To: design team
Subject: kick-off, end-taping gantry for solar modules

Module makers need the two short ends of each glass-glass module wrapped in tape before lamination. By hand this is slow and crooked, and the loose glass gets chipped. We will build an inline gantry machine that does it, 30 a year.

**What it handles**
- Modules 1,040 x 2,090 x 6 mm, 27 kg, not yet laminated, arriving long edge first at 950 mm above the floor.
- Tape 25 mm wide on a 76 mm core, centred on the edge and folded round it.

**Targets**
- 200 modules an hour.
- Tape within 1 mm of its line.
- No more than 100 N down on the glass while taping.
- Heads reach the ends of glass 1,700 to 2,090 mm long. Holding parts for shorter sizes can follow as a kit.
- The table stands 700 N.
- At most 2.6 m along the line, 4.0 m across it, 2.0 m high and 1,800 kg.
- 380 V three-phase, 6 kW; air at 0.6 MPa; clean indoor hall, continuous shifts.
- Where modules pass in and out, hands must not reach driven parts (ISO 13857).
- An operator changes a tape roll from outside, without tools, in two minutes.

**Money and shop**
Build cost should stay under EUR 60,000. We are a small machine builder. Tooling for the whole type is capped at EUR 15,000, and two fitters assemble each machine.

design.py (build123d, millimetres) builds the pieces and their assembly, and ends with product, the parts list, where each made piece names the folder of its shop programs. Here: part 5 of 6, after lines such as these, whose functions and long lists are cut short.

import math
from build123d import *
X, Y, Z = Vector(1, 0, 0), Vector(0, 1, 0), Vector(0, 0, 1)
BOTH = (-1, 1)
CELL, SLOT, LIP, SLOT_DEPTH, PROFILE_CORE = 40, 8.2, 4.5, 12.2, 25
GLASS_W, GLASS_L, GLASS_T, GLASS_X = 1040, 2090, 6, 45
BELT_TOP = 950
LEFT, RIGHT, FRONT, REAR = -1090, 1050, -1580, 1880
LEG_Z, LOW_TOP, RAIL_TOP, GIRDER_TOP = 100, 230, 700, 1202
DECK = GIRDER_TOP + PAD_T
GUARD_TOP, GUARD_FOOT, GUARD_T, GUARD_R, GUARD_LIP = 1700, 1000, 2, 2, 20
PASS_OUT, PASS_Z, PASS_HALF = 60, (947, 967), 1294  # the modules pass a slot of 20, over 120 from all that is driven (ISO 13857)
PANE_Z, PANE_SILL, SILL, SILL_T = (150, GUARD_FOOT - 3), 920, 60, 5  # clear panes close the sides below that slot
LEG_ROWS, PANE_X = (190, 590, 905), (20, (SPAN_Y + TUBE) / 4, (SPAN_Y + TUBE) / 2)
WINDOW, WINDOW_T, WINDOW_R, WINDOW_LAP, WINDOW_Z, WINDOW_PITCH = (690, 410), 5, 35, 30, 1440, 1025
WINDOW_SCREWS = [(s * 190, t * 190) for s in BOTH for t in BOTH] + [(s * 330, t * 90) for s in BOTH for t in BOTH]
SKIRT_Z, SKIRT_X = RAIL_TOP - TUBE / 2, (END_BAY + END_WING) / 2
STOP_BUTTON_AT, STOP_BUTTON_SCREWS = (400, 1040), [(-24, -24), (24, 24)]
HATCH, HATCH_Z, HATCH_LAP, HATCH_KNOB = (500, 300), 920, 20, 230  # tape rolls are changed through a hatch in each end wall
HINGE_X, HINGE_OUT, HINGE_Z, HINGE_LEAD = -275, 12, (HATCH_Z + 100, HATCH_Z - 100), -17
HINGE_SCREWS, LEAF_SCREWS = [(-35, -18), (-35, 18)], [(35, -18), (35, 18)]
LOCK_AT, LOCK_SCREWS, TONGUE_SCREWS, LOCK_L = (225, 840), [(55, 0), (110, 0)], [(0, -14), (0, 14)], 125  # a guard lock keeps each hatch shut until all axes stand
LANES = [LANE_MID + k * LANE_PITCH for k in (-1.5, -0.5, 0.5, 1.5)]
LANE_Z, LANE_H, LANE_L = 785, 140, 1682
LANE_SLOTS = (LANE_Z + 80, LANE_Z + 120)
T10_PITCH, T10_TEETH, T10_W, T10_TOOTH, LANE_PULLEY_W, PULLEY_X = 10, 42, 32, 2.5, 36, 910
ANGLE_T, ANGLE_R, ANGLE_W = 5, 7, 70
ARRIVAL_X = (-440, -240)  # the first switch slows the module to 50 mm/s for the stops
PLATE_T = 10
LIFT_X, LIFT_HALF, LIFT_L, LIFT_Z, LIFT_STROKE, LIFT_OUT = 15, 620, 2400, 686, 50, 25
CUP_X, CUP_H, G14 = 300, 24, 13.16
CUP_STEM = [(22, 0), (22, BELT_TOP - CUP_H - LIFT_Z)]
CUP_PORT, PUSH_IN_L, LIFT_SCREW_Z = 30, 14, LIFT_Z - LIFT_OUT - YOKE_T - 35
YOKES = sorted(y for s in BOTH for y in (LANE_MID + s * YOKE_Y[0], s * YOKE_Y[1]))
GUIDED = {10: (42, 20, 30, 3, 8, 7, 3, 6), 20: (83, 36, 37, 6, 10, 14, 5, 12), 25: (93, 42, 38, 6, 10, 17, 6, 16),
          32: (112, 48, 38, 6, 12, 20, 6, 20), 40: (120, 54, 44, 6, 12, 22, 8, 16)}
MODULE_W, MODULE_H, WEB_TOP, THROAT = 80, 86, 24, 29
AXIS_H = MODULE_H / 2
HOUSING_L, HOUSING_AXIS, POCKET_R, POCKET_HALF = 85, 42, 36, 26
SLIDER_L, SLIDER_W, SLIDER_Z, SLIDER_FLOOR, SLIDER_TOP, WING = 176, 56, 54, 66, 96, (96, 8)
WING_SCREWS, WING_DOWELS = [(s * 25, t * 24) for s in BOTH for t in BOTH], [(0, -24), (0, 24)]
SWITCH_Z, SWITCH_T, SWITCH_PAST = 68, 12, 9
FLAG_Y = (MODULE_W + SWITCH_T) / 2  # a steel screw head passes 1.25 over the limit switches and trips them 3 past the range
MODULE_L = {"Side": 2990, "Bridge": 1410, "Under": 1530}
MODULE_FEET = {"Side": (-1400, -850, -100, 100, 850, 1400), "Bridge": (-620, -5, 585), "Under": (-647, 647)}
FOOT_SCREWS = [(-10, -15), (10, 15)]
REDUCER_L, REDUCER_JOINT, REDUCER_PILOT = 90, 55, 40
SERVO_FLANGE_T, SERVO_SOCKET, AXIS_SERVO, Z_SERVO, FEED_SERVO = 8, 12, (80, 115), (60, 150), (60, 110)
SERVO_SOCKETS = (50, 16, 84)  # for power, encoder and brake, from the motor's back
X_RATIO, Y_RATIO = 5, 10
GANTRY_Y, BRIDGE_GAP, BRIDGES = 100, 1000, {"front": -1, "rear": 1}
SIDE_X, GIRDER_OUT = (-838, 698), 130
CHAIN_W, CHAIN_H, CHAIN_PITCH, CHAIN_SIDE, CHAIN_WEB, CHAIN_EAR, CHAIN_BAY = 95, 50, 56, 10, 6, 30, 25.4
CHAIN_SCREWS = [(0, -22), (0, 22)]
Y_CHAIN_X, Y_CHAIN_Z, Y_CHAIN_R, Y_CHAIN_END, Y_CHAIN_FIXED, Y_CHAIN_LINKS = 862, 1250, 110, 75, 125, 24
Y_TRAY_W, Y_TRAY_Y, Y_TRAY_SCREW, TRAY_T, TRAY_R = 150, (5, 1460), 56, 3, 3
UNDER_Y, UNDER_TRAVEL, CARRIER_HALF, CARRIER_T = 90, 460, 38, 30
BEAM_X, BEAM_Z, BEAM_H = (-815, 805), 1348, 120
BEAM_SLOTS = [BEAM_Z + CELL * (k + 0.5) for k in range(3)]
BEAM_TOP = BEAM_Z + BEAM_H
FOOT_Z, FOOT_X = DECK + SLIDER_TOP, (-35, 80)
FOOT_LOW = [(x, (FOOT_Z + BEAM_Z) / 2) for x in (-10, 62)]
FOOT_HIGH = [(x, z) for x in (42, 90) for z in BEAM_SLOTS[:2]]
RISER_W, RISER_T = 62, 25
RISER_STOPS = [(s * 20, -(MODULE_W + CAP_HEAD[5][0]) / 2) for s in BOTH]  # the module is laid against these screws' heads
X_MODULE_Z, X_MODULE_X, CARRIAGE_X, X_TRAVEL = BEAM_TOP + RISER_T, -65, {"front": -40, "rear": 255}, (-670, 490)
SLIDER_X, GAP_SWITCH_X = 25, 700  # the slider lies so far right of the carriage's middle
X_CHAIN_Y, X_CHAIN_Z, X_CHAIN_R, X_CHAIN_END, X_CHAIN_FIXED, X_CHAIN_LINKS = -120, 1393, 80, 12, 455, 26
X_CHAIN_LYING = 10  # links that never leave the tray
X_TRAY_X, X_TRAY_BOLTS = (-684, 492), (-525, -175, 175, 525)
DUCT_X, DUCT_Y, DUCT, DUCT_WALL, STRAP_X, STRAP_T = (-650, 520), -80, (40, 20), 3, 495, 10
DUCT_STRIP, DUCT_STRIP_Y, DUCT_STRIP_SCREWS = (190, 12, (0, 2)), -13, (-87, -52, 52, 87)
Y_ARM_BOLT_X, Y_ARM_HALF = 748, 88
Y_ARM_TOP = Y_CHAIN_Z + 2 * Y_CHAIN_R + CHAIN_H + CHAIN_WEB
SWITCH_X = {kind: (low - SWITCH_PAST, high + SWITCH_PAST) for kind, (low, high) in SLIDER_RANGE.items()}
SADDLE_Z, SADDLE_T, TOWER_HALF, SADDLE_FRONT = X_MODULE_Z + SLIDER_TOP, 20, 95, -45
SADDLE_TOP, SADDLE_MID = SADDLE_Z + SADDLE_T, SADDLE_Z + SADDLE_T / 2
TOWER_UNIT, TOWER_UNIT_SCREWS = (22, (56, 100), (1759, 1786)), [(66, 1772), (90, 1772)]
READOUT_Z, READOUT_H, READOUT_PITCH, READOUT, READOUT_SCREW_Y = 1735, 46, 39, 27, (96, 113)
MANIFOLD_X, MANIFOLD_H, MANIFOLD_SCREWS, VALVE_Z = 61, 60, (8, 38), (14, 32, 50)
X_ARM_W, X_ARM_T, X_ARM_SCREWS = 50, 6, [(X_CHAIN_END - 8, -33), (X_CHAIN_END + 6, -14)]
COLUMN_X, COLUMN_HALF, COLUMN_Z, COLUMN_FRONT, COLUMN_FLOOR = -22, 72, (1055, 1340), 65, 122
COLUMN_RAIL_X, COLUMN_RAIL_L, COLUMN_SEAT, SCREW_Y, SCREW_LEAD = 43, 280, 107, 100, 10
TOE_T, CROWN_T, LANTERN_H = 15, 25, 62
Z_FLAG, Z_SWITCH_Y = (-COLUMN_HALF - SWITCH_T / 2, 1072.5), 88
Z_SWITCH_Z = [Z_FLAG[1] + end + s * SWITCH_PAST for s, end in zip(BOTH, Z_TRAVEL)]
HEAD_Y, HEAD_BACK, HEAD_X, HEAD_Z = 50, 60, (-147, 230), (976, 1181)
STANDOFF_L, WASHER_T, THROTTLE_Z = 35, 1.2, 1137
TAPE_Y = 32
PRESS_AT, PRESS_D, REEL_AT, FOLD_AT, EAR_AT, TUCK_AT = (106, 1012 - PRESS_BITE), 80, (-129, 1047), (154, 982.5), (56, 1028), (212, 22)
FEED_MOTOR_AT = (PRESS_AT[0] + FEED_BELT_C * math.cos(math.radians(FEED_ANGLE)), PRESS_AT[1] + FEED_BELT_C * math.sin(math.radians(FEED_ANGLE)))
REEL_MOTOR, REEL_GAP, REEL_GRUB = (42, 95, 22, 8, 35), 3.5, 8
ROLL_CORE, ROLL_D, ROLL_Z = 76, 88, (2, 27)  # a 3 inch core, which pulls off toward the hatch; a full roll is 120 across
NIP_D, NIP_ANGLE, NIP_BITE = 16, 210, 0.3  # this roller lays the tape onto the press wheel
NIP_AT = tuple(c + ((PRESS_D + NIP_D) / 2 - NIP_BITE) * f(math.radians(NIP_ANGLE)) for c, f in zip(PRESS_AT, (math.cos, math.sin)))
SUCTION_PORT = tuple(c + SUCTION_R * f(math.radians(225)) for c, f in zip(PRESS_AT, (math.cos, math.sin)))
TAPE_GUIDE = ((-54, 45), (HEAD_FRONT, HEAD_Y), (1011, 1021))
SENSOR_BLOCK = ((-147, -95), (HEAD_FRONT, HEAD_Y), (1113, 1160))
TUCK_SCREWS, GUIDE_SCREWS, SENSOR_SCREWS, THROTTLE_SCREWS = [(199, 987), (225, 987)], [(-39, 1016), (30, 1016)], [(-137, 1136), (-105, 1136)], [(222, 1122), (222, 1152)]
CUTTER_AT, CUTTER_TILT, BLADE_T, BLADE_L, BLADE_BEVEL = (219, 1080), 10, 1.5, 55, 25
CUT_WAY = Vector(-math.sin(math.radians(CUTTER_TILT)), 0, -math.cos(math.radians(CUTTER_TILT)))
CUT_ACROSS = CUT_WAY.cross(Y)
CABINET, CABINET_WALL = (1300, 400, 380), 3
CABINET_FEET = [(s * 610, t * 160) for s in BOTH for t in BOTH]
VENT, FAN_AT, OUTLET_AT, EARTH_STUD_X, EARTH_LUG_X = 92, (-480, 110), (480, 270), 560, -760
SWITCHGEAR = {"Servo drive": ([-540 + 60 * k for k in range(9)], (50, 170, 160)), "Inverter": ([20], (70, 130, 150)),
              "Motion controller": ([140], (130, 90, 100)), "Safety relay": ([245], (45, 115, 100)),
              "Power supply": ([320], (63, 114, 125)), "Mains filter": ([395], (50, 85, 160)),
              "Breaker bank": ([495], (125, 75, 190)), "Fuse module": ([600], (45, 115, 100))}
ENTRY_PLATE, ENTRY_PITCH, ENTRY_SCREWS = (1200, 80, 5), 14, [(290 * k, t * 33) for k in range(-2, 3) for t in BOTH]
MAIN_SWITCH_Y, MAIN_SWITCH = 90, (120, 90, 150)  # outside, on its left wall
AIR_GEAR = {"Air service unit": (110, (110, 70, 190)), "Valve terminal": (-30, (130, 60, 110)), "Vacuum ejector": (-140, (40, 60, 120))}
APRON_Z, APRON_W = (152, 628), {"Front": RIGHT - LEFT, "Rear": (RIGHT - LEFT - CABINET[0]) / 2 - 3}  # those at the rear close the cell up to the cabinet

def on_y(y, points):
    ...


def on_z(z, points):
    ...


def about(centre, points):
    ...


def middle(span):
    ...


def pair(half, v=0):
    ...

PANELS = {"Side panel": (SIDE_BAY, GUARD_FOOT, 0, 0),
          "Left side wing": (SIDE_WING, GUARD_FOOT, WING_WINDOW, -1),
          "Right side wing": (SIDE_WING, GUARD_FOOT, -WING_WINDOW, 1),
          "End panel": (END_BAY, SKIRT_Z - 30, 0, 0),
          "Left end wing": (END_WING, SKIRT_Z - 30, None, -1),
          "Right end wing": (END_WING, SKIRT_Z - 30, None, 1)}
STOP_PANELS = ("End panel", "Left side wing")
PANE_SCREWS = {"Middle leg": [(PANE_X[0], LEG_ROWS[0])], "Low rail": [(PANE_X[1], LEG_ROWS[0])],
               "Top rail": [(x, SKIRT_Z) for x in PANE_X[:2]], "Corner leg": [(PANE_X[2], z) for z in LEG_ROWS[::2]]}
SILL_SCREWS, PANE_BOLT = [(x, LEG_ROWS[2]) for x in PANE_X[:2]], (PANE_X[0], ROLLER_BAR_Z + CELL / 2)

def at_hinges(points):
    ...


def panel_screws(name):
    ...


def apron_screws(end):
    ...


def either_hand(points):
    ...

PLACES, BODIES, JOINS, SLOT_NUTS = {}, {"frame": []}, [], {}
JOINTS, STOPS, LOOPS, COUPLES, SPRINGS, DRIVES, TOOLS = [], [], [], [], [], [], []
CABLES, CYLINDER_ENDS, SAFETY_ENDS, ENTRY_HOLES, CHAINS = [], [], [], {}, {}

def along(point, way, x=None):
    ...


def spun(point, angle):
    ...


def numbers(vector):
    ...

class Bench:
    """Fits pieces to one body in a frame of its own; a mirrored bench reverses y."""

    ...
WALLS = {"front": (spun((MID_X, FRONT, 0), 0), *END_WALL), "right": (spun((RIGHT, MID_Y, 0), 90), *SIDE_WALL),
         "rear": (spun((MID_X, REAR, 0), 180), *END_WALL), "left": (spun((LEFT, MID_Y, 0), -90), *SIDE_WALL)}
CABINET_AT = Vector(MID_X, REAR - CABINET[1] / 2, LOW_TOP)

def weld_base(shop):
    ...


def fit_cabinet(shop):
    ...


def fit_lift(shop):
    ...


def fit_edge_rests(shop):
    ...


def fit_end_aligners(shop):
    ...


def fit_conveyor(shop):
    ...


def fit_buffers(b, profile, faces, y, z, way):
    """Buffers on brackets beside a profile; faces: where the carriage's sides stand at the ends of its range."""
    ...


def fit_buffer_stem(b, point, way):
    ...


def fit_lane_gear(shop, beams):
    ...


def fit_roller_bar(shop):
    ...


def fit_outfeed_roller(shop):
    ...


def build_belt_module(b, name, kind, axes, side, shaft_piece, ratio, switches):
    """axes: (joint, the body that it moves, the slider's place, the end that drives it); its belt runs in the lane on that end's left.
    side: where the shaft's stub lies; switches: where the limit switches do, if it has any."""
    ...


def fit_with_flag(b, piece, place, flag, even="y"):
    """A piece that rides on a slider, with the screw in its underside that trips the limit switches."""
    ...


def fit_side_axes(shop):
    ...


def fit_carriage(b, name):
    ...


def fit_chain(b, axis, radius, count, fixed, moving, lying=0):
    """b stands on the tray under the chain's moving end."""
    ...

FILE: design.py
def fit_bridge(shop, name, end):
    y = GANTRY_Y + end * BRIDGE_GAP / 2
    b = Bench(f"{name} bridge", Pos(0, y, 0), end > 0, shop.steps)
    feet = [b.moved(spun((x, 0, 0), 90 + 90 * s)) for s, x in zip(BOTH, SIDE_X)]
    fit_with_flag(feet[0], "Foot block", Pos(0, 0, FOOT_Z), (FLAG_Y, 0, FOOT_Z))
    feet[1].put("Foot block", Pos(0, 0, FOOT_Z))
    for foot in feet:
        foot.screws(5, 40, [(v, u, BEAM_Z - 8) for u, v in WING_SCREWS], Z)
    beam = b.profile("Bridge beam", Pos(middle(BEAM_X), 0, BEAM_Z + BEAM_H / 2), X, BEAM_X[1] - BEAM_X[0])
    for foot in feet:
        for t in BOTH:
            foot.put("Foot plate", Pos(0, t * (CELL + PLATE_T / 2), FOOT_Z), Y * t)
            low = on_y(t * (CELL + PLATE_T), FOOT_LOW)
            if foot.way(Y * t).Y * end < 0:  # toward the other bridge a buffer's stem on a stud takes a screw's place
                foot.screws(8, 40, [Vector(low[0]) + Y * (15 * t)], Y * t, "Set")
                fit_buffer_stem(foot, low.pop(0), Y * t)
            foot.screws(8, 25, low, Y * t)
            foot.bolts(beam, PLATE_T, on_y(t * CELL, FOOT_HIGH), Y * t)
    fit_buffers(b, beam, [x + s * (TOWER_HALF + PLATE_T) for s, x in zip(BOTH, X_TRAVEL)], CELL, BEAM_SLOTS[2], Y)
    if end < 0:
        b.put("Bridge gap switch", along((GAP_SWITCH_X, CELL, BEAM_SLOTS[2]), Y, X), Y, 30)
        b.bolts(beam, ANGLE_T, [(GAP_SWITCH_X, CELL, BEAM_SLOTS[2])], Y)

    x, carriage = CARRIAGE_X[name] + SLIDER_X - X_MODULE_X, b.moved(Pos(CARRIAGE_X[name], 0, 0), f"{name} carriage")
    module = Bench(b.body, Pos(X_MODULE_X, y, X_MODULE_Z))
    module.joint(f"{name} X", "slide", carriage.body, (x, 0, SLIDER_Z), X, [v - CARRIAGE_X[name] for v in X_TRAVEL])
    build_belt_module(module, f"{name} module", "Bridge", [(f"{name} X", carriage.body, x, 1)], end, "Pulley shaft", X_RATIO, -end)
    risers = [X_MODULE_X + foot for foot in MODULE_FEET["Bridge"]]
    for foot in MODULE_FEET["Bridge"]:
        riser = module.aside(spun((foot, 0, -RISER_T), 90 + 90 * end))
        copy = riser.put("Module riser")
        riser.screws(5, 12, on_z(RISER_T, RISER_STOPS), Z)
        module.fit(copy + " with its stops", riser, -Z, 200)
        module.screws(6, 25, on_z(7.5 - RISER_T, about((foot, 0), FOOT_SCREWS)), -Z)
    b.fit(f"{name} X module", module, far=400)
    b.bolts(beam, PLATE_T, [p for riser in risers for p in on_y(-CELL, about((riser, BEAM_SLOTS[2]), pair(CELL / 2)))], -Y)

    tray = b.aside()
    tray.clinch(tray.put("Bridge chain tray", Pos(middle(X_TRAY_X), 0, 0), even="x"), on_z(X_CHAIN_Z - TRAY_T, about((X_CHAIN_FIXED, X_CHAIN_Y), CHAIN_SCREWS)), -Z)
    b.fit(f"{name} bridge tray", tray, -Y, 200)
    b.bolts(beam, TRAY_T, [(middle(X_TRAY_X) + u, -CELL, BEAM_SLOTS[0]) for u in X_TRAY_BOLTS], -Y)
    duct = b.aside(Pos(middle(DUCT_X), 0, BEAM_Z))
    duct.put("Cable duct", Pos(0, DUCT_Y, -STRAP_T - DUCT[1] / 2), even="x")
    duct.put("Duct strip", Pos(0, DUCT_Y + DUCT_STRIP_Y, -STRAP_T))
    duct.screws(4, 6, [(x, DUCT_Y + DUCT_STRIP_Y, DUCT_STRIP[2][1] - STRAP_T) for x in DUCT_STRIP_SCREWS], Z, "Button")
    duct.rivet_nuts(5, ["Cable duct"], on_z(-STRAP_T, pair(STRAP_X, DUCT_Y)), Z)
    duct.step([duct.lay("Duct strap", Pos(s * STRAP_X, 0, -STRAP_T / 2), even="x") for s in BOTH])
    duct.screws(5, 20, on_z(0, pair(STRAP_X, DUCT_Y)), Z)
    b.fit(f"{name} duct", duct, -Y, 200)
    b.bolts(beam, STRAP_T, on_z(BEAM_Z, about((middle(DUCT_X), -CELL / 2), pair(STRAP_X))), -Z)
    fit_carriage(carriage, name)

    moving_end = CARRIAGE_X[name] + X_CHAIN_END
    fit_chain(b.moved(Pos(moving_end, X_CHAIN_Y, X_CHAIN_Z)), f"{name} X", X_CHAIN_R, X_CHAIN_LINKS, X_CHAIN_FIXED - moving_end, carriage.body, X_CHAIN_LYING)
    carriage.put("Bridge chain arm", Pos(0, 0, SADDLE_TOP + X_ARM_T / 2), even="z")
    carriage.screws(5, 16, on_z(SADDLE_TOP + X_ARM_T, X_ARM_SCREWS), Z)
    carriage.screws(6, 12, on_z(SADDLE_TOP + X_ARM_T, about((X_CHAIN_END, X_CHAIN_Y), CHAIN_SCREWS)), Z, "Button")
    site = shop.moved(spun((Y_CHAIN_X, GANTRY_Y, DECK), 90 - 90 * end))
    tray = site.aside()
    tray.clinch(tray.put("Side chain tray"), [(v, BRIDGE_GAP / 2 - Y_CHAIN_FIXED, Y_CHAIN_Z - DECK - TRAY_T) for _, v in CHAIN_SCREWS], -Z)
    spacers = [p for v in MODULE_FEET["Side"][3:] for p in pair(Y_TRAY_SCREW, v)]
    site.step([site.lay("Tray spacer", Pos(*p)) for p in on_z(0, spacers)], Z, 40)
    site.fit(f"{name} side tray", tray, [Z * 38, Y * -40, X * end * 60])
    site.screws(6, 45, on_z(Y_CHAIN_Z - DECK, spacers), Z)
    fit_chain(b.moved(spun((Y_CHAIN_X, Y_CHAIN_END, Y_CHAIN_Z), 90), "frame"), f"{name} Y", Y_CHAIN_R, Y_CHAIN_LINKS, Y_CHAIN_FIXED - Y_CHAIN_END, b.body)
    b.put("Side chain arm")
    b.bolts(beam, ANGLE_T, [(Y_ARM_BOLT_X, s * CELL / 2, BEAM_TOP) for s in BOTH], Z)
    b.screws(6, 12, [(Y_CHAIN_X + v, Y_CHAIN_END, Y_ARM_TOP + ANGLE_T) for _, v in CHAIN_SCREWS], Z, "Button")


def load_module(shop):
    shop.unit({"Module glass": "solar module", "Module cells": "solar module"}, Pos(GLASS_X, 0, BELT_TOP), X, 1700)
    shop.joint("solar module", "slide", "solar module", (GLASS_X, 0, BELT_TOP), X, (0, 1700), on="lift", loose=True)  # the belts carry it in, and take it from the cups at lift 0


def fit_gland(b, wall, at):
    b.put("Cable gland", along((at[0], 0, at[1]), Y), Y, 30)
    SAFETY_ENDS.append((wall, b.moved(Pos(at[0], -GUARD_T, at[1]))))


def fit_stop_button(b, wall, panel):
    b.clinch(panel, on_y(0, about(STOP_BUTTON_AT, STOP_BUTTON_SCREWS)), Y)
    b.unit({"Emergency stop station": None, "Emergency stop button": None}, Pos(STOP_BUTTON_AT[0], -GUARD_T, STOP_BUTTON_AT[1]), -Y)
    b.screws(5, 16, on_y(-GUARD_T - 9, about(STOP_BUTTON_AT, STOP_BUTTON_SCREWS)), -Y)
    fit_gland(b, wall, STOP_BUTTON_AT)


def fit_hatch(b, wall, panel):
    name, y = f"{wall} hatch", -GUARD_T - HINGE_OUT
    b.clinch(panel, on_y(0, at_hinges(HINGE_SCREWS)), Y)
    b.clinch(panel, on_y(-GUARD_T, about(LOCK_AT, LOCK_SCREWS)), -Y)
    door = b.aside(body=name)
    door.clinch(hatch := door.put("Hatch"), on_y(-GUARD_T, at_hinges(LEAF_SCREWS) + [(HATCH_KNOB, HATCH_Z)]), Y)
    door.clinch(hatch, on_y(-2 * GUARD_T, about(LOCK_AT, TONGUE_SCREWS)), -Y)
    door.put("Lock tongue", Pos(LOCK_AT[0], -GUARD_T, LOCK_AT[1]), Y)
    door.screws(5, 10, on_y(3 - GUARD_T, about(LOCK_AT, TONGUE_SCREWS)), Y, "Button")
    door.put("Hatch knob", along((HATCH_KNOB, -2 * GUARD_T, HATCH_Z), -Y), -Y)
    hinges = [door.unit({f"{kind} hinge": b.body, f"{kind} hinge leaf": None}, Pos(HINGE_X, y, z), -Y) for kind, z in zip(("Safety", "Detent"), HINGE_Z)]
    door.screws(5, 16, on_y(y, at_hinges(LEAF_SCREWS)), -Y)
    b.fit(name, door, -Y, 100)
    b.screws(5, 16, on_y(y, at_hinges(HINGE_SCREWS)), -Y)
    fit_gland(b, wall, (HINGE_X + HINGE_LEAD, HINGE_Z[0]))
    lock = b.moved(Pos(LOCK_AT[0], 0, LOCK_AT[1]))
    lock.put("Guard lock", come=Y)
    lock.screws(5, 45, on_y(40, LOCK_SCREWS), Y)
    SAFETY_ENDS.append((wall, lock.moved(Pos(LOCK_L - 40, 40, 0))))
    b.turns(name, (HINGE_X, y, HINGE_Z[1]), -Z, span=(0, 90), holds_by=hinges[1])
    STOPS.extend([{"joint": name, "at": 0, "between": [hatch, panel]}, {"joint": name, "at": 90, "between": hinges[1][::-1]}])


def fit_guards(shop):
    for wall, (place, length, bay, panels) in WALLS.items():
        for name, side in zip(panels, (0, *BOTH)):
            b, window = shop.aside(place * Pos(side * (length + bay) / 4, 0, 0)), PANELS[name][2]
            panel = b.put(name)
            if window is not None:
                b.clinch(panel, on_y(-GUARD_T, about((window, WINDOW_Z), WINDOW_SCREWS)), -Y)
                b.put("Window", Pos(window, 0, WINDOW_Z), Y)
                b.screws(5, 10, on_y(WINDOW_T, about((window, WINDOW_Z), WINDOW_SCREWS)), Y, "Button")
            if name in STOP_PANELS:
                fit_stop_button(b, wall, panel)
            if name == "End panel":
                fit_hatch(b, wall, panel)
            site = shop.moved(b.place)
            site.rivet_nuts(6, ["Guard post", "Corner post"], on_y(0, [p for p in panel_screws(name) if p[1] != SKIRT_Z]), -Y)
            if (0, SKIRT_Z) in panel_screws(name):
                site.rivet_nuts(6, ["End rail"], [(0, 0, SKIRT_Z)], -Y)
            site.fit(panel + " complete", b, -Y, 200)
            site.screws(6, 16, on_y(-GUARD_T, panel_screws(name)), -Y, "Button")


def fit_skirts(shop, roller_bar):
    """Panes, sill and aprons close the cell below its panels."""
    for wall, pane in (("left", "Outfeed pane"), ("right", "Infeed pane")):
        b, ends = shop.moved(WALLS[wall][0]), pair(PANE_X[2], LEG_ROWS[2]) * (wall == "right")
        for tube, points in PANE_SCREWS.items():
            b.rivet_nuts(6, [tube], on_y(0, either_hand(points)), -Y)
        panes = [b.lay(pane, spun((0, -WINDOW_T / 2, 0), turn)) for turn in (0, 180)]
        if ends:
            sill = b.aside()
            sill.put("Infeed sill", along((0, -WINDOW_T, PASS_Z[0]), -Z, X))
            sill.step(panes, Y)
            sill.screws(6, 12, on_y(0, either_hand(SILL_SCREWS)), Y, "Button")
            b.fit("infeed panes on their sill", sill, -Y, 200)
            b.screws(6, 25, on_y(-WINDOW_T - SILL_T, ends), -Y)
        else:
            b.step(panes, -Y)
            b.bolts(roller_bar, WINDOW_T, on_y(0, pair(*PANE_BOLT)), -Y)
        b.screws(6, 20, on_y(-WINDOW_T, [p for points in PANE_SCREWS.values() for p in either_hand(points) if p not in ends]), -Y, "Button")
    for end, sides in (("Front", [-1]), ("Rear", BOTH)):
        for s in sides:
            b = shop.moved(WALLS[end.lower()][0] * along((s * (RIGHT - LEFT) / 2, 0, middle(APRON_Z)), Z * -s, X * -s))
            on_legs, on_tube = apron_screws(end), []
            if end == "Rear":  # one is the other upside down; beside the cabinet the lower hole serves
                on_legs, on_tube = on_legs[:2], [(x, z) for x, z in on_legs[2:] if z * s > 0]
                b.rivet_nuts(6, ["Low cross tube"], on_y(0, on_tube), -Y)
            b.rivet_nuts(6, ["Corner leg"], on_y(0, on_legs), -Y)
            b.put(f"{end} apron", come=-Y)
            b.screws(6, 16, on_y(-GUARD_T, on_legs + on_tube), -Y, "Button")


# Cables and hoses

BLACK, GREY, RED, BLUE, EARTH = "black rubber", "#a9a7ad rubber", "#a3202e rubber", "#2a6fc0 rubber", "#8fb52a rubber"
SERVO_LEADS = [(7, BLACK, SERVO_SOCKETS[0]), (6, GREY, SERVO_SOCKETS[1])]  # power, encoder
CABLE_BEND, LOOM_X, SLOT_Y, LOW_RUN, LEFT_RUN, AIR_RUN = 32, 756, CABINET_AT.Y, 660, (-645, 690), (670, 540)
OVER_HEAD, BEHIND_HEAD = 1203, 1168  # leads cross the head plate near its middle only; toward its ends, which run under the side modules, they stay below its top
LOOM = [Vector(k % 3 - 1, k // 3 - 1, (k + k // 3) % 3 - 1) * 8 for k in range(9)] + [Vector(14, -16, 0)]  # a lead's place in a bundle of ten


def via(b, *points, shift=Vector()):
    return [(b.body, b.point(Vector(p) + shift), None) for p in points]


def lead(d, finish, route):
    """route: (body, point, its direction, or None at a corner, which is rounded)."""
    through = []
    for k, (body, point, way) in enumerate(route):
        legs = [b[1] - a[1] for a, b in zip(route[max(k - 1, 0):], route[max(k, 1):k + 2])]
        if way or len(legs) == 1:
            through.append([body, numbers(point), numbers(way or legs[0].normalized())])
        else:
            cut = min(CABLE_BEND, *(leg.length * (0.9 if end else 0.48) for leg, end in zip(legs, (k == 1, k == len(route) - 2))))
            through += [[body, numbers(point + leg.normalized() * (s * cut)), numbers(leg.normalized())] for s, leg in zip(BOTH, legs)]
    CABLES.append({"d": d, "finish": finish, "through": through})


def through_chain(axis, lane):
    links = CHAINS[axis][2]
    spots = [(links[0], -CHAIN_PITCH), *((link, CHAIN_PITCH / 2) for link in links), (links[-1], 2 * CHAIN_PITCH)]
    return [(link.body, link.point((x, CHAIN_BAY * (lane // 3 % 3 - 1) + 7.6 * (lane % 3 - 1), 8 * (lane // 9))), link.way(X)) for link, x in spots]


def terminal(unit, number=0, row=0):
    xs, size = SWITCHGEAR[unit]
    return CABINET_AT + (xs[number], CABINET_WALL - CABINET[1] / 2 + size[1], CABINET[2] / 2 + 10 * row)


def from_cabinet(frame, d, start, *points, shift=Vector()):
    """From a terminal up through the nearest free hole of the entry plate, and on by the points."""
    free = [(ENTRY_PITCH * i, ENTRY_PITCH * j) for i in range(-40, 41) for j in (1, 0, -1) if (ENTRY_PITCH * i, ENTRY_PITCH * j) not in ENTRY_HOLES]
    hole = min(free, key=lambda p: abs(CABINET_AT.X + p[0] - start.X))
    ENTRY_HOLES[hole] = d
    x, y = CABINET_AT.X + hole[0], SLOT_Y + hole[1]
    return via(frame, start, (x, y, start.Z), (x, y, points[0][2] + shift.Z)) + via(frame, *points, shift=shift)


def air_port(unit, u=0, v=0):
    y, size = AIR_GEAR[unit]
    return CABINET_AT + (CABINET[0] / 2 + size[1], y + u, CABINET[2] / 2 + v)

def wire_bridge(frame, name, end):
    b = Bench(f"{name} bridge", Pos(0, GANTRY_Y + end * BRIDGE_GAP / 2, 0), end > 0)
    carriage = b.moved(Pos(CARRIAGE_X[name], 0, 0), f"{name} carriage")
    head = carriage.moved(Pos(COLUMN_X, 0, 0), f"{name} head")
    low, high, side_x, side_y = Y_CHAIN_Z + CHAIN_H / 2, Y_CHAIN_Z + CHAIN_H / 2 + 2 * Y_CHAIN_R, 898 + 14 * end, GANTRY_Y + 55 * end
    sources = [terminal("Servo drive", 3 * (end > 0) + k // 2, 2 + 2 * (k % 2)) for k in range(6)] + [terminal("Motion controller", 0, 3 * end + k) for k in (0, 1)]
    sources.append(terminal("Servo drive", 3 * (end > 0) + 1, 6))

    def to_bridge(k, source, d):
        way = [(side_x, SLOT_Y, 690 - 14 * end), (side_x, SLOT_Y, 1160), (side_x, side_y, 1160), (975, side_y, 1160), (975, side_y, low), (Y_CHAIN_X, side_y, low)]
        if source is None:
            port = air_port("Air service unit", 20 * end - 20, 60)
            start = via(frame, port, (side_x, port.Y, port.Z)) + via(frame, *way, shift=LOOM[k])
        else:
            start = from_cabinet(frame, d, sources[source], *way, shift=LOOM[k])
        return start + through_chain(f"{name} Y", k) + via(b, (Y_CHAIN_X, 165, high), (LOOM_X, 165, high), shift=LOOM[k])

    def to_carriage(k, source, d):
        return (to_bridge(k, source, d) + via(b, (LOOM_X, -115, high), (700, -115, 1462), (545, X_CHAIN_Y, X_CHAIN_Z + CHAIN_H / 2), shift=LOOM[k]) + through_chain(f"{name} X", min(k + 2, 8))
                + via(carriage, (90, X_CHAIN_Y, X_CHAIN_Z + CHAIN_H / 2 + 2 * X_CHAIN_R), (86, -60, 1626), shift=LOOM[k]))

    def down_tower(k, z):
        return via(carriage, (85, 36, 1640), (85, 36, 1735), (48, 36, 1775), (48, 94, 1775), shift=LOOM[k]) + via(carriage, (48 + LOOM[k].X, 94 + LOOM[k].Y, z))

    def to_head(k, top=OVER_HEAD):  # the loop behind the belt cover takes up the Z stroke
        return via(carriage, (68, 165, 1350), shift=LOOM[k]) + via(head, (90, 165, 1120), (165, 165, 1120), (165, 165, top), shift=LOOM[k])

    def to_z_servo(k, source, d, finish, back):
        z = COLUMN_Z[1] + CROWN_T + LANTERN_H + Z_SERVO[1] - back
        lead(d, finish, to_carriage(k, source, d) + down_tower(k, z) + via(carriage, (COLUMN_X + Z_SERVO[0] / 2 + SERVO_SOCKET, SCREW_Y - 5, z)))

    def from_node(x, y):  # from the manifold's bus node down through the saddle
        return via(carriage, (MANIFOLD_X + x, 46, 1630), (MANIFOLD_X + x, y, 1630), (MANIFOLD_X + x, y, 1440))

    servo_x = X_MODULE_X + MODULE_L["Bridge"] / 2 + HOUSING_AXIS - AXIS_SERVO[0] / 2 - SERVO_SOCKET
    for k, (d, finish, back) in enumerate(SERVO_LEADS):
        y, z = back - MODULE_W / 2 - REDUCER_L - AXIS_SERVO[1], X_MODULE_Z + AXIS_H
        loop = via(b, (LOOM_X, -115, high), (690, -100, 1472), (servo_x - 25, -70, 1472), (servo_x - 25, -70, z + 10), shift=LOOM[6 + k])
        lead(d, GREY, to_bridge(6 + k, k, d) + loop + via(b, (servo_x - 28, y, z), (servo_x, y, z)))
        to_z_servo(k, 2 + k, d, finish, back)
        (x, z), y = FEED_MOTOR_AT, HEAD_Y - FEED_SERVO[1] + back
        lead(d, BLACK, to_carriage(2 + k, 4 + k, d) + down_tower(2 + k, 1440) + via(carriage, (90, 110, 1370), shift=LOOM[k]) + to_head(k)
             + via(head, (x, y, OVER_HEAD), (x, y, z + FEED_SERVO[0] / 2 + SERVO_SOCKET)))
    to_z_servo(9, 8, 5, BLACK, SERVO_SOCKETS[2])  # its brake
    for k, d, source in ((4, 6, 6), (5, 7, None)):  # bus lead and air for the manifold
        lead(d, GREY, to_carriage(k, source, d)[:-1] + via(carriage, *((MANIFOLD_X, y, SADDLE_TOP + 20 * k - 58) for y in (-50, 0))))
    y, z = FLAG_Y, X_MODULE_Z + SWITCH_Z - 7
    left, right = (via(b, (X_MODULE_X + x, y, high), (X_MODULE_X + x, y, z)) for x in SWITCH_X["Bridge"])
    lead(5, BLACK, to_bridge(8, 7, 5) + via(b, (LOOM_X, y, high)) + right)
    lead(4, BLACK, right[::-1] + left)
    if end < 0:
        x, z = GAP_SWITCH_X + 23, BEAM_SLOTS[2] + 11
        lead(4, BLACK, right[::-1] + via(b, (x, y + 6, high), (x, y + 6, z)))
    for k, z in enumerate(Z_SWITCH_Z):
        x, y, top = COLUMN_X + Z_FLAG[0], Z_SWITCH_Y + 24 - 5 * k, SADDLE_TOP + 3 + 4 * k
        lead(3, BLACK, via(carriage, (MANIFOLD_X - 8, 46, top), (MANIFOLD_X - 8, 60, top), (-56 - 4 * k, 60, top), (-56 - 4 * k, 62, 1410), (x - 4, y, 1395), (x, y, z), (x, Z_SWITCH_Y + 7, z)))

    for k, z in enumerate(SADDLE_TOP + v for v in VALVE_Z):  # leads of the solenoids, hoses of the pressure switches
        x = READOUT_PITCH * (k - 1)
        lead(4, RED, via(carriage, (x, 80, READOUT_Z + 8), (x, 100, READOUT_Z + 8), (x, 100, 1780)) + via(carriage, (-52, 40, 1780), (-84, 38, 1750), (-84, 36, 1624), shift=X * 4 * (k - 1))
             + via(carriage, (-48, 23, 1622 + 4 * k), (MANIFOLD_X - 88, 23, z)))
        lead(6, BLACK, via(carriage, (x, 70, READOUT_Z - 13.7), (1.8 * x, 70, 1690), (1.6 * x, 76, z), (MANIFOLD_X - 42, 76, z), (MANIFOLD_X - 42, 44, z)))
    for k, s in enumerate(BOTH):  # air for the cutter, by way of its throttles
        z, x = SADDLE_TOP + VALVE_Z[k + 1], THROTTLE_SCREWS[0][0]
        lead(4, BLACK, via(carriage, (MANIFOLD_X - 24, 44, z), (MANIFOLD_X - 24, 66 + 5 * k, z), (MANIFOLD_X - 24, 66 + 5 * k, 1440)) + via(carriage, (90, 110, 1370), shift=LOOM[2 + k])
             + to_head(2 + k, BEHIND_HEAD) + via(head, (x, 161 + 4 * s, BEHIND_HEAD), (x, 80, THROTTLE_Z + 12), (x, HEAD_Y, THROTTLE_Z + 12), shift=X * (23 + 6 * s)))
        port = Vector(CUTTER_AT[0], HEAD_Y - GUIDED[10][1], CUTTER_AT[1]) + CUT_WAY * (22 + 14 * s) + CUT_ACROSS * 15
        lead(4, BLACK, via(head, (x - 8, 25, THROTTLE_Z + 12 * s), (x - 28, 10, THROTTLE_Z + 12 * s), (x + 40 + 8 * s, -15, port.Z + 10), port - Y * 25, port))
    x, unit_x, back, z = middle(SENSOR_BLOCK[0]), TOWER_HALF - TOWER_UNIT[0] / 2, TOWER_UNIT[1][1], middle(TOWER_UNIT[2])
    lead(3, BLACK, via(carriage, (-unit_x, back, z), (-unit_x, 118, z), (28, 118, 1700), (28, 84, 1660), (28, 84, 1440), (90, 110, 1370)) + to_head(4)  # fibre of the tape end sensor
         + via(head, (120, 55, 1190), (x, TAPE_Y, 1186), (x, TAPE_Y, SENSOR_BLOCK[2][0] + 15)))
    lead(3, GREY, via(carriage, (-unit_x, 66, TOWER_UNIT[2][0]), (-unit_x, 60, 1680), (MANIFOLD_X, 60, 1680), (MANIFOLD_X, 60, 1660), (MANIFOLD_X, 46, 1660)))
    lead(4, BLACK, via(carriage, *((MANIFOLD_X - 24, y, SADDLE_TOP + VALVE_Z[0]) for y in (44, 58)), (unit_x, 66, 1650), (unit_x, 66, TOWER_UNIT[2][0])))
    x, port = SUCTION_PORT
    lead(4, BLACK, via(carriage, (unit_x, back, z), (unit_x, 118, z), (unit_x, 118, 1680), (60, 84, 1640), (60, 84, 1440)) + via(carriage, (90, 110, 1370), shift=LOOM[6]) + to_head(6, BEHIND_HEAD)  # vacuum
         + via(head, (214, 173, BEHIND_HEAD), (214, 100, BEHIND_HEAD), (214, 100, port), (x, 100, port), (x, HEAD_BACK + PUSH_IN_L, port)))
    x, y, z = REEL_AT[0], HEAD_BACK + REEL_MOTOR[1] - 15, REEL_AT[1] + 26.9
    lead(5, GREY, from_node(-8, 76) + via(carriage, (90, 110, 1370), shift=LOOM[7]) + to_head(7) + via(head, (120, 54, 1195), (-98, 54, 1191), (x, y, 1150), (x, y, z)))
    x, y, z = CUTTER_AT[0] - 15, HEAD_Y - GUIDED[10][1] / 2, CUTTER_AT[1] + 3  # the cutter's position switches
    lead(3, GREY, from_node(2, 80) + via(carriage, (90, 110, 1370), shift=LOOM[5]) + to_head(5) + via(head, (173, y - 6, 1192), (x, y, 1140), (x, y, z)))

    def on_rim(centre, d, angle, sense):
        out = Vector(math.cos(math.radians(angle)), 0, math.sin(math.radians(angle)))
        return head.body, head.point(Vector(centre[0], TAPE_Y, centre[1]) + out * (d / 2 + 0.3)), head.way(out.cross(Y) * sense)

    guide = [(head.body, head.point((x, TAPE_Y, TAPE_GUIDE[2][0] - 0.3)), X) for x in TAPE_GUIDE[0]]
    lead(0.5, "white plastic", [on_rim(REEL_AT, ROLL_D, 35, -1), *guide, on_rim(NIP_AT, NIP_D, 50, -1), *(on_rim(PRESS_AT, PRESS_D, a, 1) for a in (225, 270))])


def wire_base(frame):
    run_x, run_z = LEFT_RUN
    for k, (d, finish, back) in enumerate(SERVO_LEADS):
        out = MODULE_W / 2 + REDUCER_L + AXIS_SERVO[1] - back
        for end in BOTH:
            x, y, z = SIDE_X[1] + out, GANTRY_Y + end * (MODULE_L["Side"] / 2 + HOUSING_AXIS - AXIS_SERVO[0] / 2 - SERVO_SOCKET), DECK + AXIS_H
            near = y - end * 40
            lead(d, finish, from_cabinet(frame, d, terminal("Servo drive", 6 + (end > 0), 2 + 2 * k), (945, SLOT_Y, LOW_RUN), (945, SLOT_Y, 1120), (920 + 40 * end, 1620, 1120),
                                         (920 + 40 * end, near, 1120), (990, near, 1170), shift=LOOM[4 + k + end]) + via(frame, (990, near, z), (x, near, z), (x, y, z)))
        x, y, z = -MODULE_L["Under"] / 2 - HOUSING_AXIS + AXIS_SERVO[0] / 2 + SERVO_SOCKET, UNDER_Y - out, LANE_Z + AXIS_H
        lead(d, finish, from_cabinet(frame, d, terminal("Servo drive", 8, 2 + 2 * k), (run_x, SLOT_Y, run_z + 4), (run_x, y, run_z + 4), shift=LOOM[k]) + via(frame, (run_x, y, z), (x, y, z)))
    for d, row, x, y in ((9, 3, 645, 805), (6, 5, 633, 790)):  # the gearmotor and its encoder
        lead(d, GREY, from_cabinet(frame, d, terminal("Inverter", 0, row), (x, SLOT_Y, LOW_RUN), (x, y, LOW_RUN - 40), (PULLEY_X - 128, y, LOW_RUN - 40)))
    for k, s in enumerate(BOTH):
        x, y = SIDE_X[0] + FLAG_Y, GANTRY_Y + SWITCH_X["Side"][k]
        lead(4, BLACK, from_cabinet(frame, 4, terminal("Motion controller", 0, s), (-922, SLOT_Y, LOW_RUN), (-922, SLOT_Y, 1170), (-922, y, 1170), (x, y, 1170), (x, y, DECK + SWITCH_Z - 7)))
        x, y = -SWITCH_X["Under"][k], UNDER_Y + FLAG_Y
        lead(4, BLACK, from_cabinet(frame, 4, terminal("Motion controller", 0, s) + X * 20, (run_x, SLOT_Y, run_z + 4), (run_x, y, run_z + 4), shift=LOOM[2 + k])
             + via(frame, (run_x, y, 810), (x, y, 810), (x, y, LANE_Z + SWITCH_Z - 7)))
        x, y, z = ARRIVAL_X[k] - 11, LANES[2] + 33, LANE_SLOTS[1] + 23
        lead(4, BLACK, from_cabinet(frame, 4, terminal("Motion controller", 0, s) - X * 20, (run_x, SLOT_Y, run_z + 4), (run_x, y, run_z + 4), shift=LOOM[4 + k])
             + via(frame, (run_x, y - 10, 845), (x - 40, y - 10, 845), (x - 40, y, z), (x, y, z)))
    for k, (wall, unit) in enumerate(SAFETY_ENDS):  # stop buttons, hatch switches and guard locks
        end, inward, n, rail = unit.point((0, 0, 0)), unit.way(Y), k % 4, RAIL_TOP + 4
        if wall in BRIDGES:
            y = (FRONT if wall == "front" else REAR) + inward.Y * (56 + 8 * n)
            rails = [(990 - 8 * n, SLOT_Y), (990 - 8 * n, FRONT + 150), (900, y)] if wall == "front" else [(end.X, SLOT_Y + 50)]
            way = [*on_z(rail, rails + [(end.X, y)]), (end.X, y, end.Z)]
        else:  # along the panel, over the modules' way
            x = end.X + 14 * inward.X
            way = [(x, SLOT_Y, rail), (x, SLOT_Y, end.Z), (x, end.Y + 140, end.Z), end + inward * 56 + Y * 80, end + inward * 56]
        lead(6, GREY, from_cabinet(frame, 6, terminal("Safety relay", 0, 2 + k // 4) + X * (12 - 8 * n), *way, end))

    x, y, z = CABINET_AT + (-(CABINET[0] + MAIN_SWITCH[1]) / 2, MAIN_SWITCH_Y, (CABINET[2] - MAIN_SWITCH[2]) / 2)
    lead(11, BLACK, via(frame, (x, y, z), (x, y, 6), (x, REAR + 60, 6)))  # mains, with earth
    lead(11, BLACK, from_cabinet(frame, 11, terminal("Mains filter", 0, 2), (x, SLOT_Y, LOW_RUN + 15), (x, y, LOW_RUN + 15), (x, y, z + MAIN_SWITCH[2])))
    lead(6, GREY, from_cabinet(frame, 6, terminal("Motion controller", 0, 4) - X * 40, (-860, SLOT_Y, LOW_RUN + 28), (-860, SLOT_Y, 3), (-860, REAR + 60, 3)))  # bus of the line
    stud, door = CABINET_AT + (EARTH_STUD_X, 0, CABINET_WALL + 15), CABINET_AT + (EARTH_STUD_X, CABINET[1] / 2 - 15, FAN_AT[1])
    mains, lug = terminal("Mains filter", 0, -5), CABINET_AT + (EARTH_LUG_X, CABINET_FEET[-1][1] - 25, 3)
    lead(5, EARTH, via(frame, mains, (mains.X, stud.Y, mains.Z), (stud.X, stud.Y, mains.Z), stud))
    lead(5, EARTH, via(frame, stud, (stud.X, stud.Y, door.Z), door))
    lead(5, EARTH, via(frame, stud) + from_cabinet(frame, 5, stud, (-840, stud.Y, LOW_RUN + 16), (-840, stud.Y, lug.Z), lug - Y * 60, lug)[2:])
    fan, supply = CABINET_AT + (FAN_AT[0] + 40, CABINET[1] / 2 - 53, FAN_AT[1] + 40), terminal("Fuse module", 0, -4)
    lead(4, BLACK, via(frame, supply, (supply.X, 1805, supply.Z), (fan.X, 1805, fan.Z), fan))
    drives = [("Servo drive", k) for k in reversed(range(9))]
    control = [("Power supply",), ("Fuse module",), ("Safety relay",), ("Motion controller",), ("Inverter",), *drives]
    links = [(11, terminal("Mains filter", 0, -7), terminal("Breaker bank", 0, -8), 1715)]
    links += [(8, terminal("Breaker bank", 0, -6) + X * (10 * k - 50), terminal(*unit, row=-5), 1710 + 8.5 * k) for k, unit in enumerate([("Power supply",), ("Inverter",), *drives])]
    links += [(5, terminal(*a, row=-1) + X * 8, terminal(*b, row=-1) - X * 8, 1725) for a, b in zip(control, control[1:])]
    for d, a, b, y in links:
        lead(d, BLACK, via(frame, a, (a.X, y, a.Z), (b.X, y, b.Z), b))
    for unit, source in zip(AIR_GEAR, ("Safety relay", "Motion controller", "Motion controller")):
        port = air_port(unit, 10, 45)
        lead(5, GREY, from_cabinet(frame, 5, terminal(source, 0, 0) + X * 12, (745, SLOT_Y, LOW_RUN), (745, port.Y, LOW_RUN - 50), (745, port.Y, port.Z), port))


def pipe_base(frame):
    run_x, run_z = AIR_RUN
    inlet = air_port("Air service unit", 30, -20)
    lead(12, BLUE, via(frame, inlet, (770, inlet.Y - 50, inlet.Z), (770, inlet.Y - 50, 6), (770, REAR + 60, 6)))
    for k, port in enumerate((air_port("Valve terminal", 50, -40), air_port("Vacuum ejector", -10, 32))):
        outlet = air_port("Air service unit", -40, port.Z - CABINET_AT.Z - CABINET[2] / 2)
        lead(10, BLUE, via(frame, outlet, (760 + 15 * k, outlet.Y, port.Z), (760 + 15 * k, port.Y, port.Z), port))

    def trunk(port, k, y):
        return via(frame, port, port + X * 45) + via(frame, (port.X + 45, 1440, port.Z), (run_x, 1400, run_z), (run_x, y, run_z), shift=LOOM[k % 9])

    for k, (body, cylinder) in enumerate(c for c in CYLINDER_ENDS if "cutter" not in c[0]):
        for s, d, finish in ((-1, 6, BLACK), (0, 3, GREY), (1, 6, BLACK)):  # two hoses, and the lead of its position switches
            port, behind = via(cylinder, (5 * s, 0, 0), (5 * s, 0, -30 if body == "left pusher" else -60))
            x, y, z = behind[1]
            if "stop" in body:  # round the lift's outer yokes
                y -= math.copysign(90, y)
            under = [(run_x, y, z)] if z < run_z else [(x - 60 * (body == "right pusher riser"), y, v) for v in (run_z, z - 70)]
            lead(d, finish, trunk(air_port("Valve terminal", 10 * k - 55, 12 * s), 2 * k + s, y) + via(frame, *under) + [behind, port])
    for k, (x, y) in enumerate((GLASS_X + s * CUP_X + CUP_STEM[0][0] / 2 + PUSH_IN_L, y) for y in YOKES for s in BOTH):
        z = LIFT_Z + CUP_STEM[1][1] - CUP_PORT
        lead(4, BLUE, trunk(air_port("Vacuum ejector", 0, 9 * k - 45), k, y - math.copysign(110, y)) + via(frame, (x + 30, y - math.copysign(110, y), run_z))
             + via(Bench("lift"), (x + 30, y - math.copysign(60, y), 800), (x + 30, y, z), (x, y, z)))


def lay_cables():
    frame = Bench("frame")
    for name, end in BRIDGES.items():
        wire_bridge(frame, name, end)
    wire_base(frame)
    pipe_base(frame)


def assemble():
    shop = Bench("frame")
    weld_base(shop)
    fit_cabinet(shop)
    fit_lift(shop)
    fit_end_aligners(shop)
    beams = fit_conveyor(shop)
    fit_lane_gear(shop, beams)
    fit_edge_rests(shop)
    roller_bar = fit_roller_bar(shop)
    fit_side_axes(shop)
    for name, end in BRIDGES.items():
        fit_bridge(shop, name, end)
    fit_skirts(shop, roller_bar)
    fit_guards(shop)
    fit_outfeed_roller(shop)
    load_module(shop)
    lay_cables()
    return shop.steps


def copies(piece, shape):
    return [place * shape for place in PLACES[piece]]


def made(material, finish, *names):
    return {name: {"folder": name.lower().replace(" ", "_"), "material": material, "finish": finish} for name in names}


def bought(what, *parts):
    """parts: (piece, material, finish, grams, and its threads if it has any)."""
    return {name: {"bought": what, "material": material, "finish": finish, "grams": grams, **({"threads": threads[0]} if threads else {})}
            for name, material, finish, grams, *threads in parts}
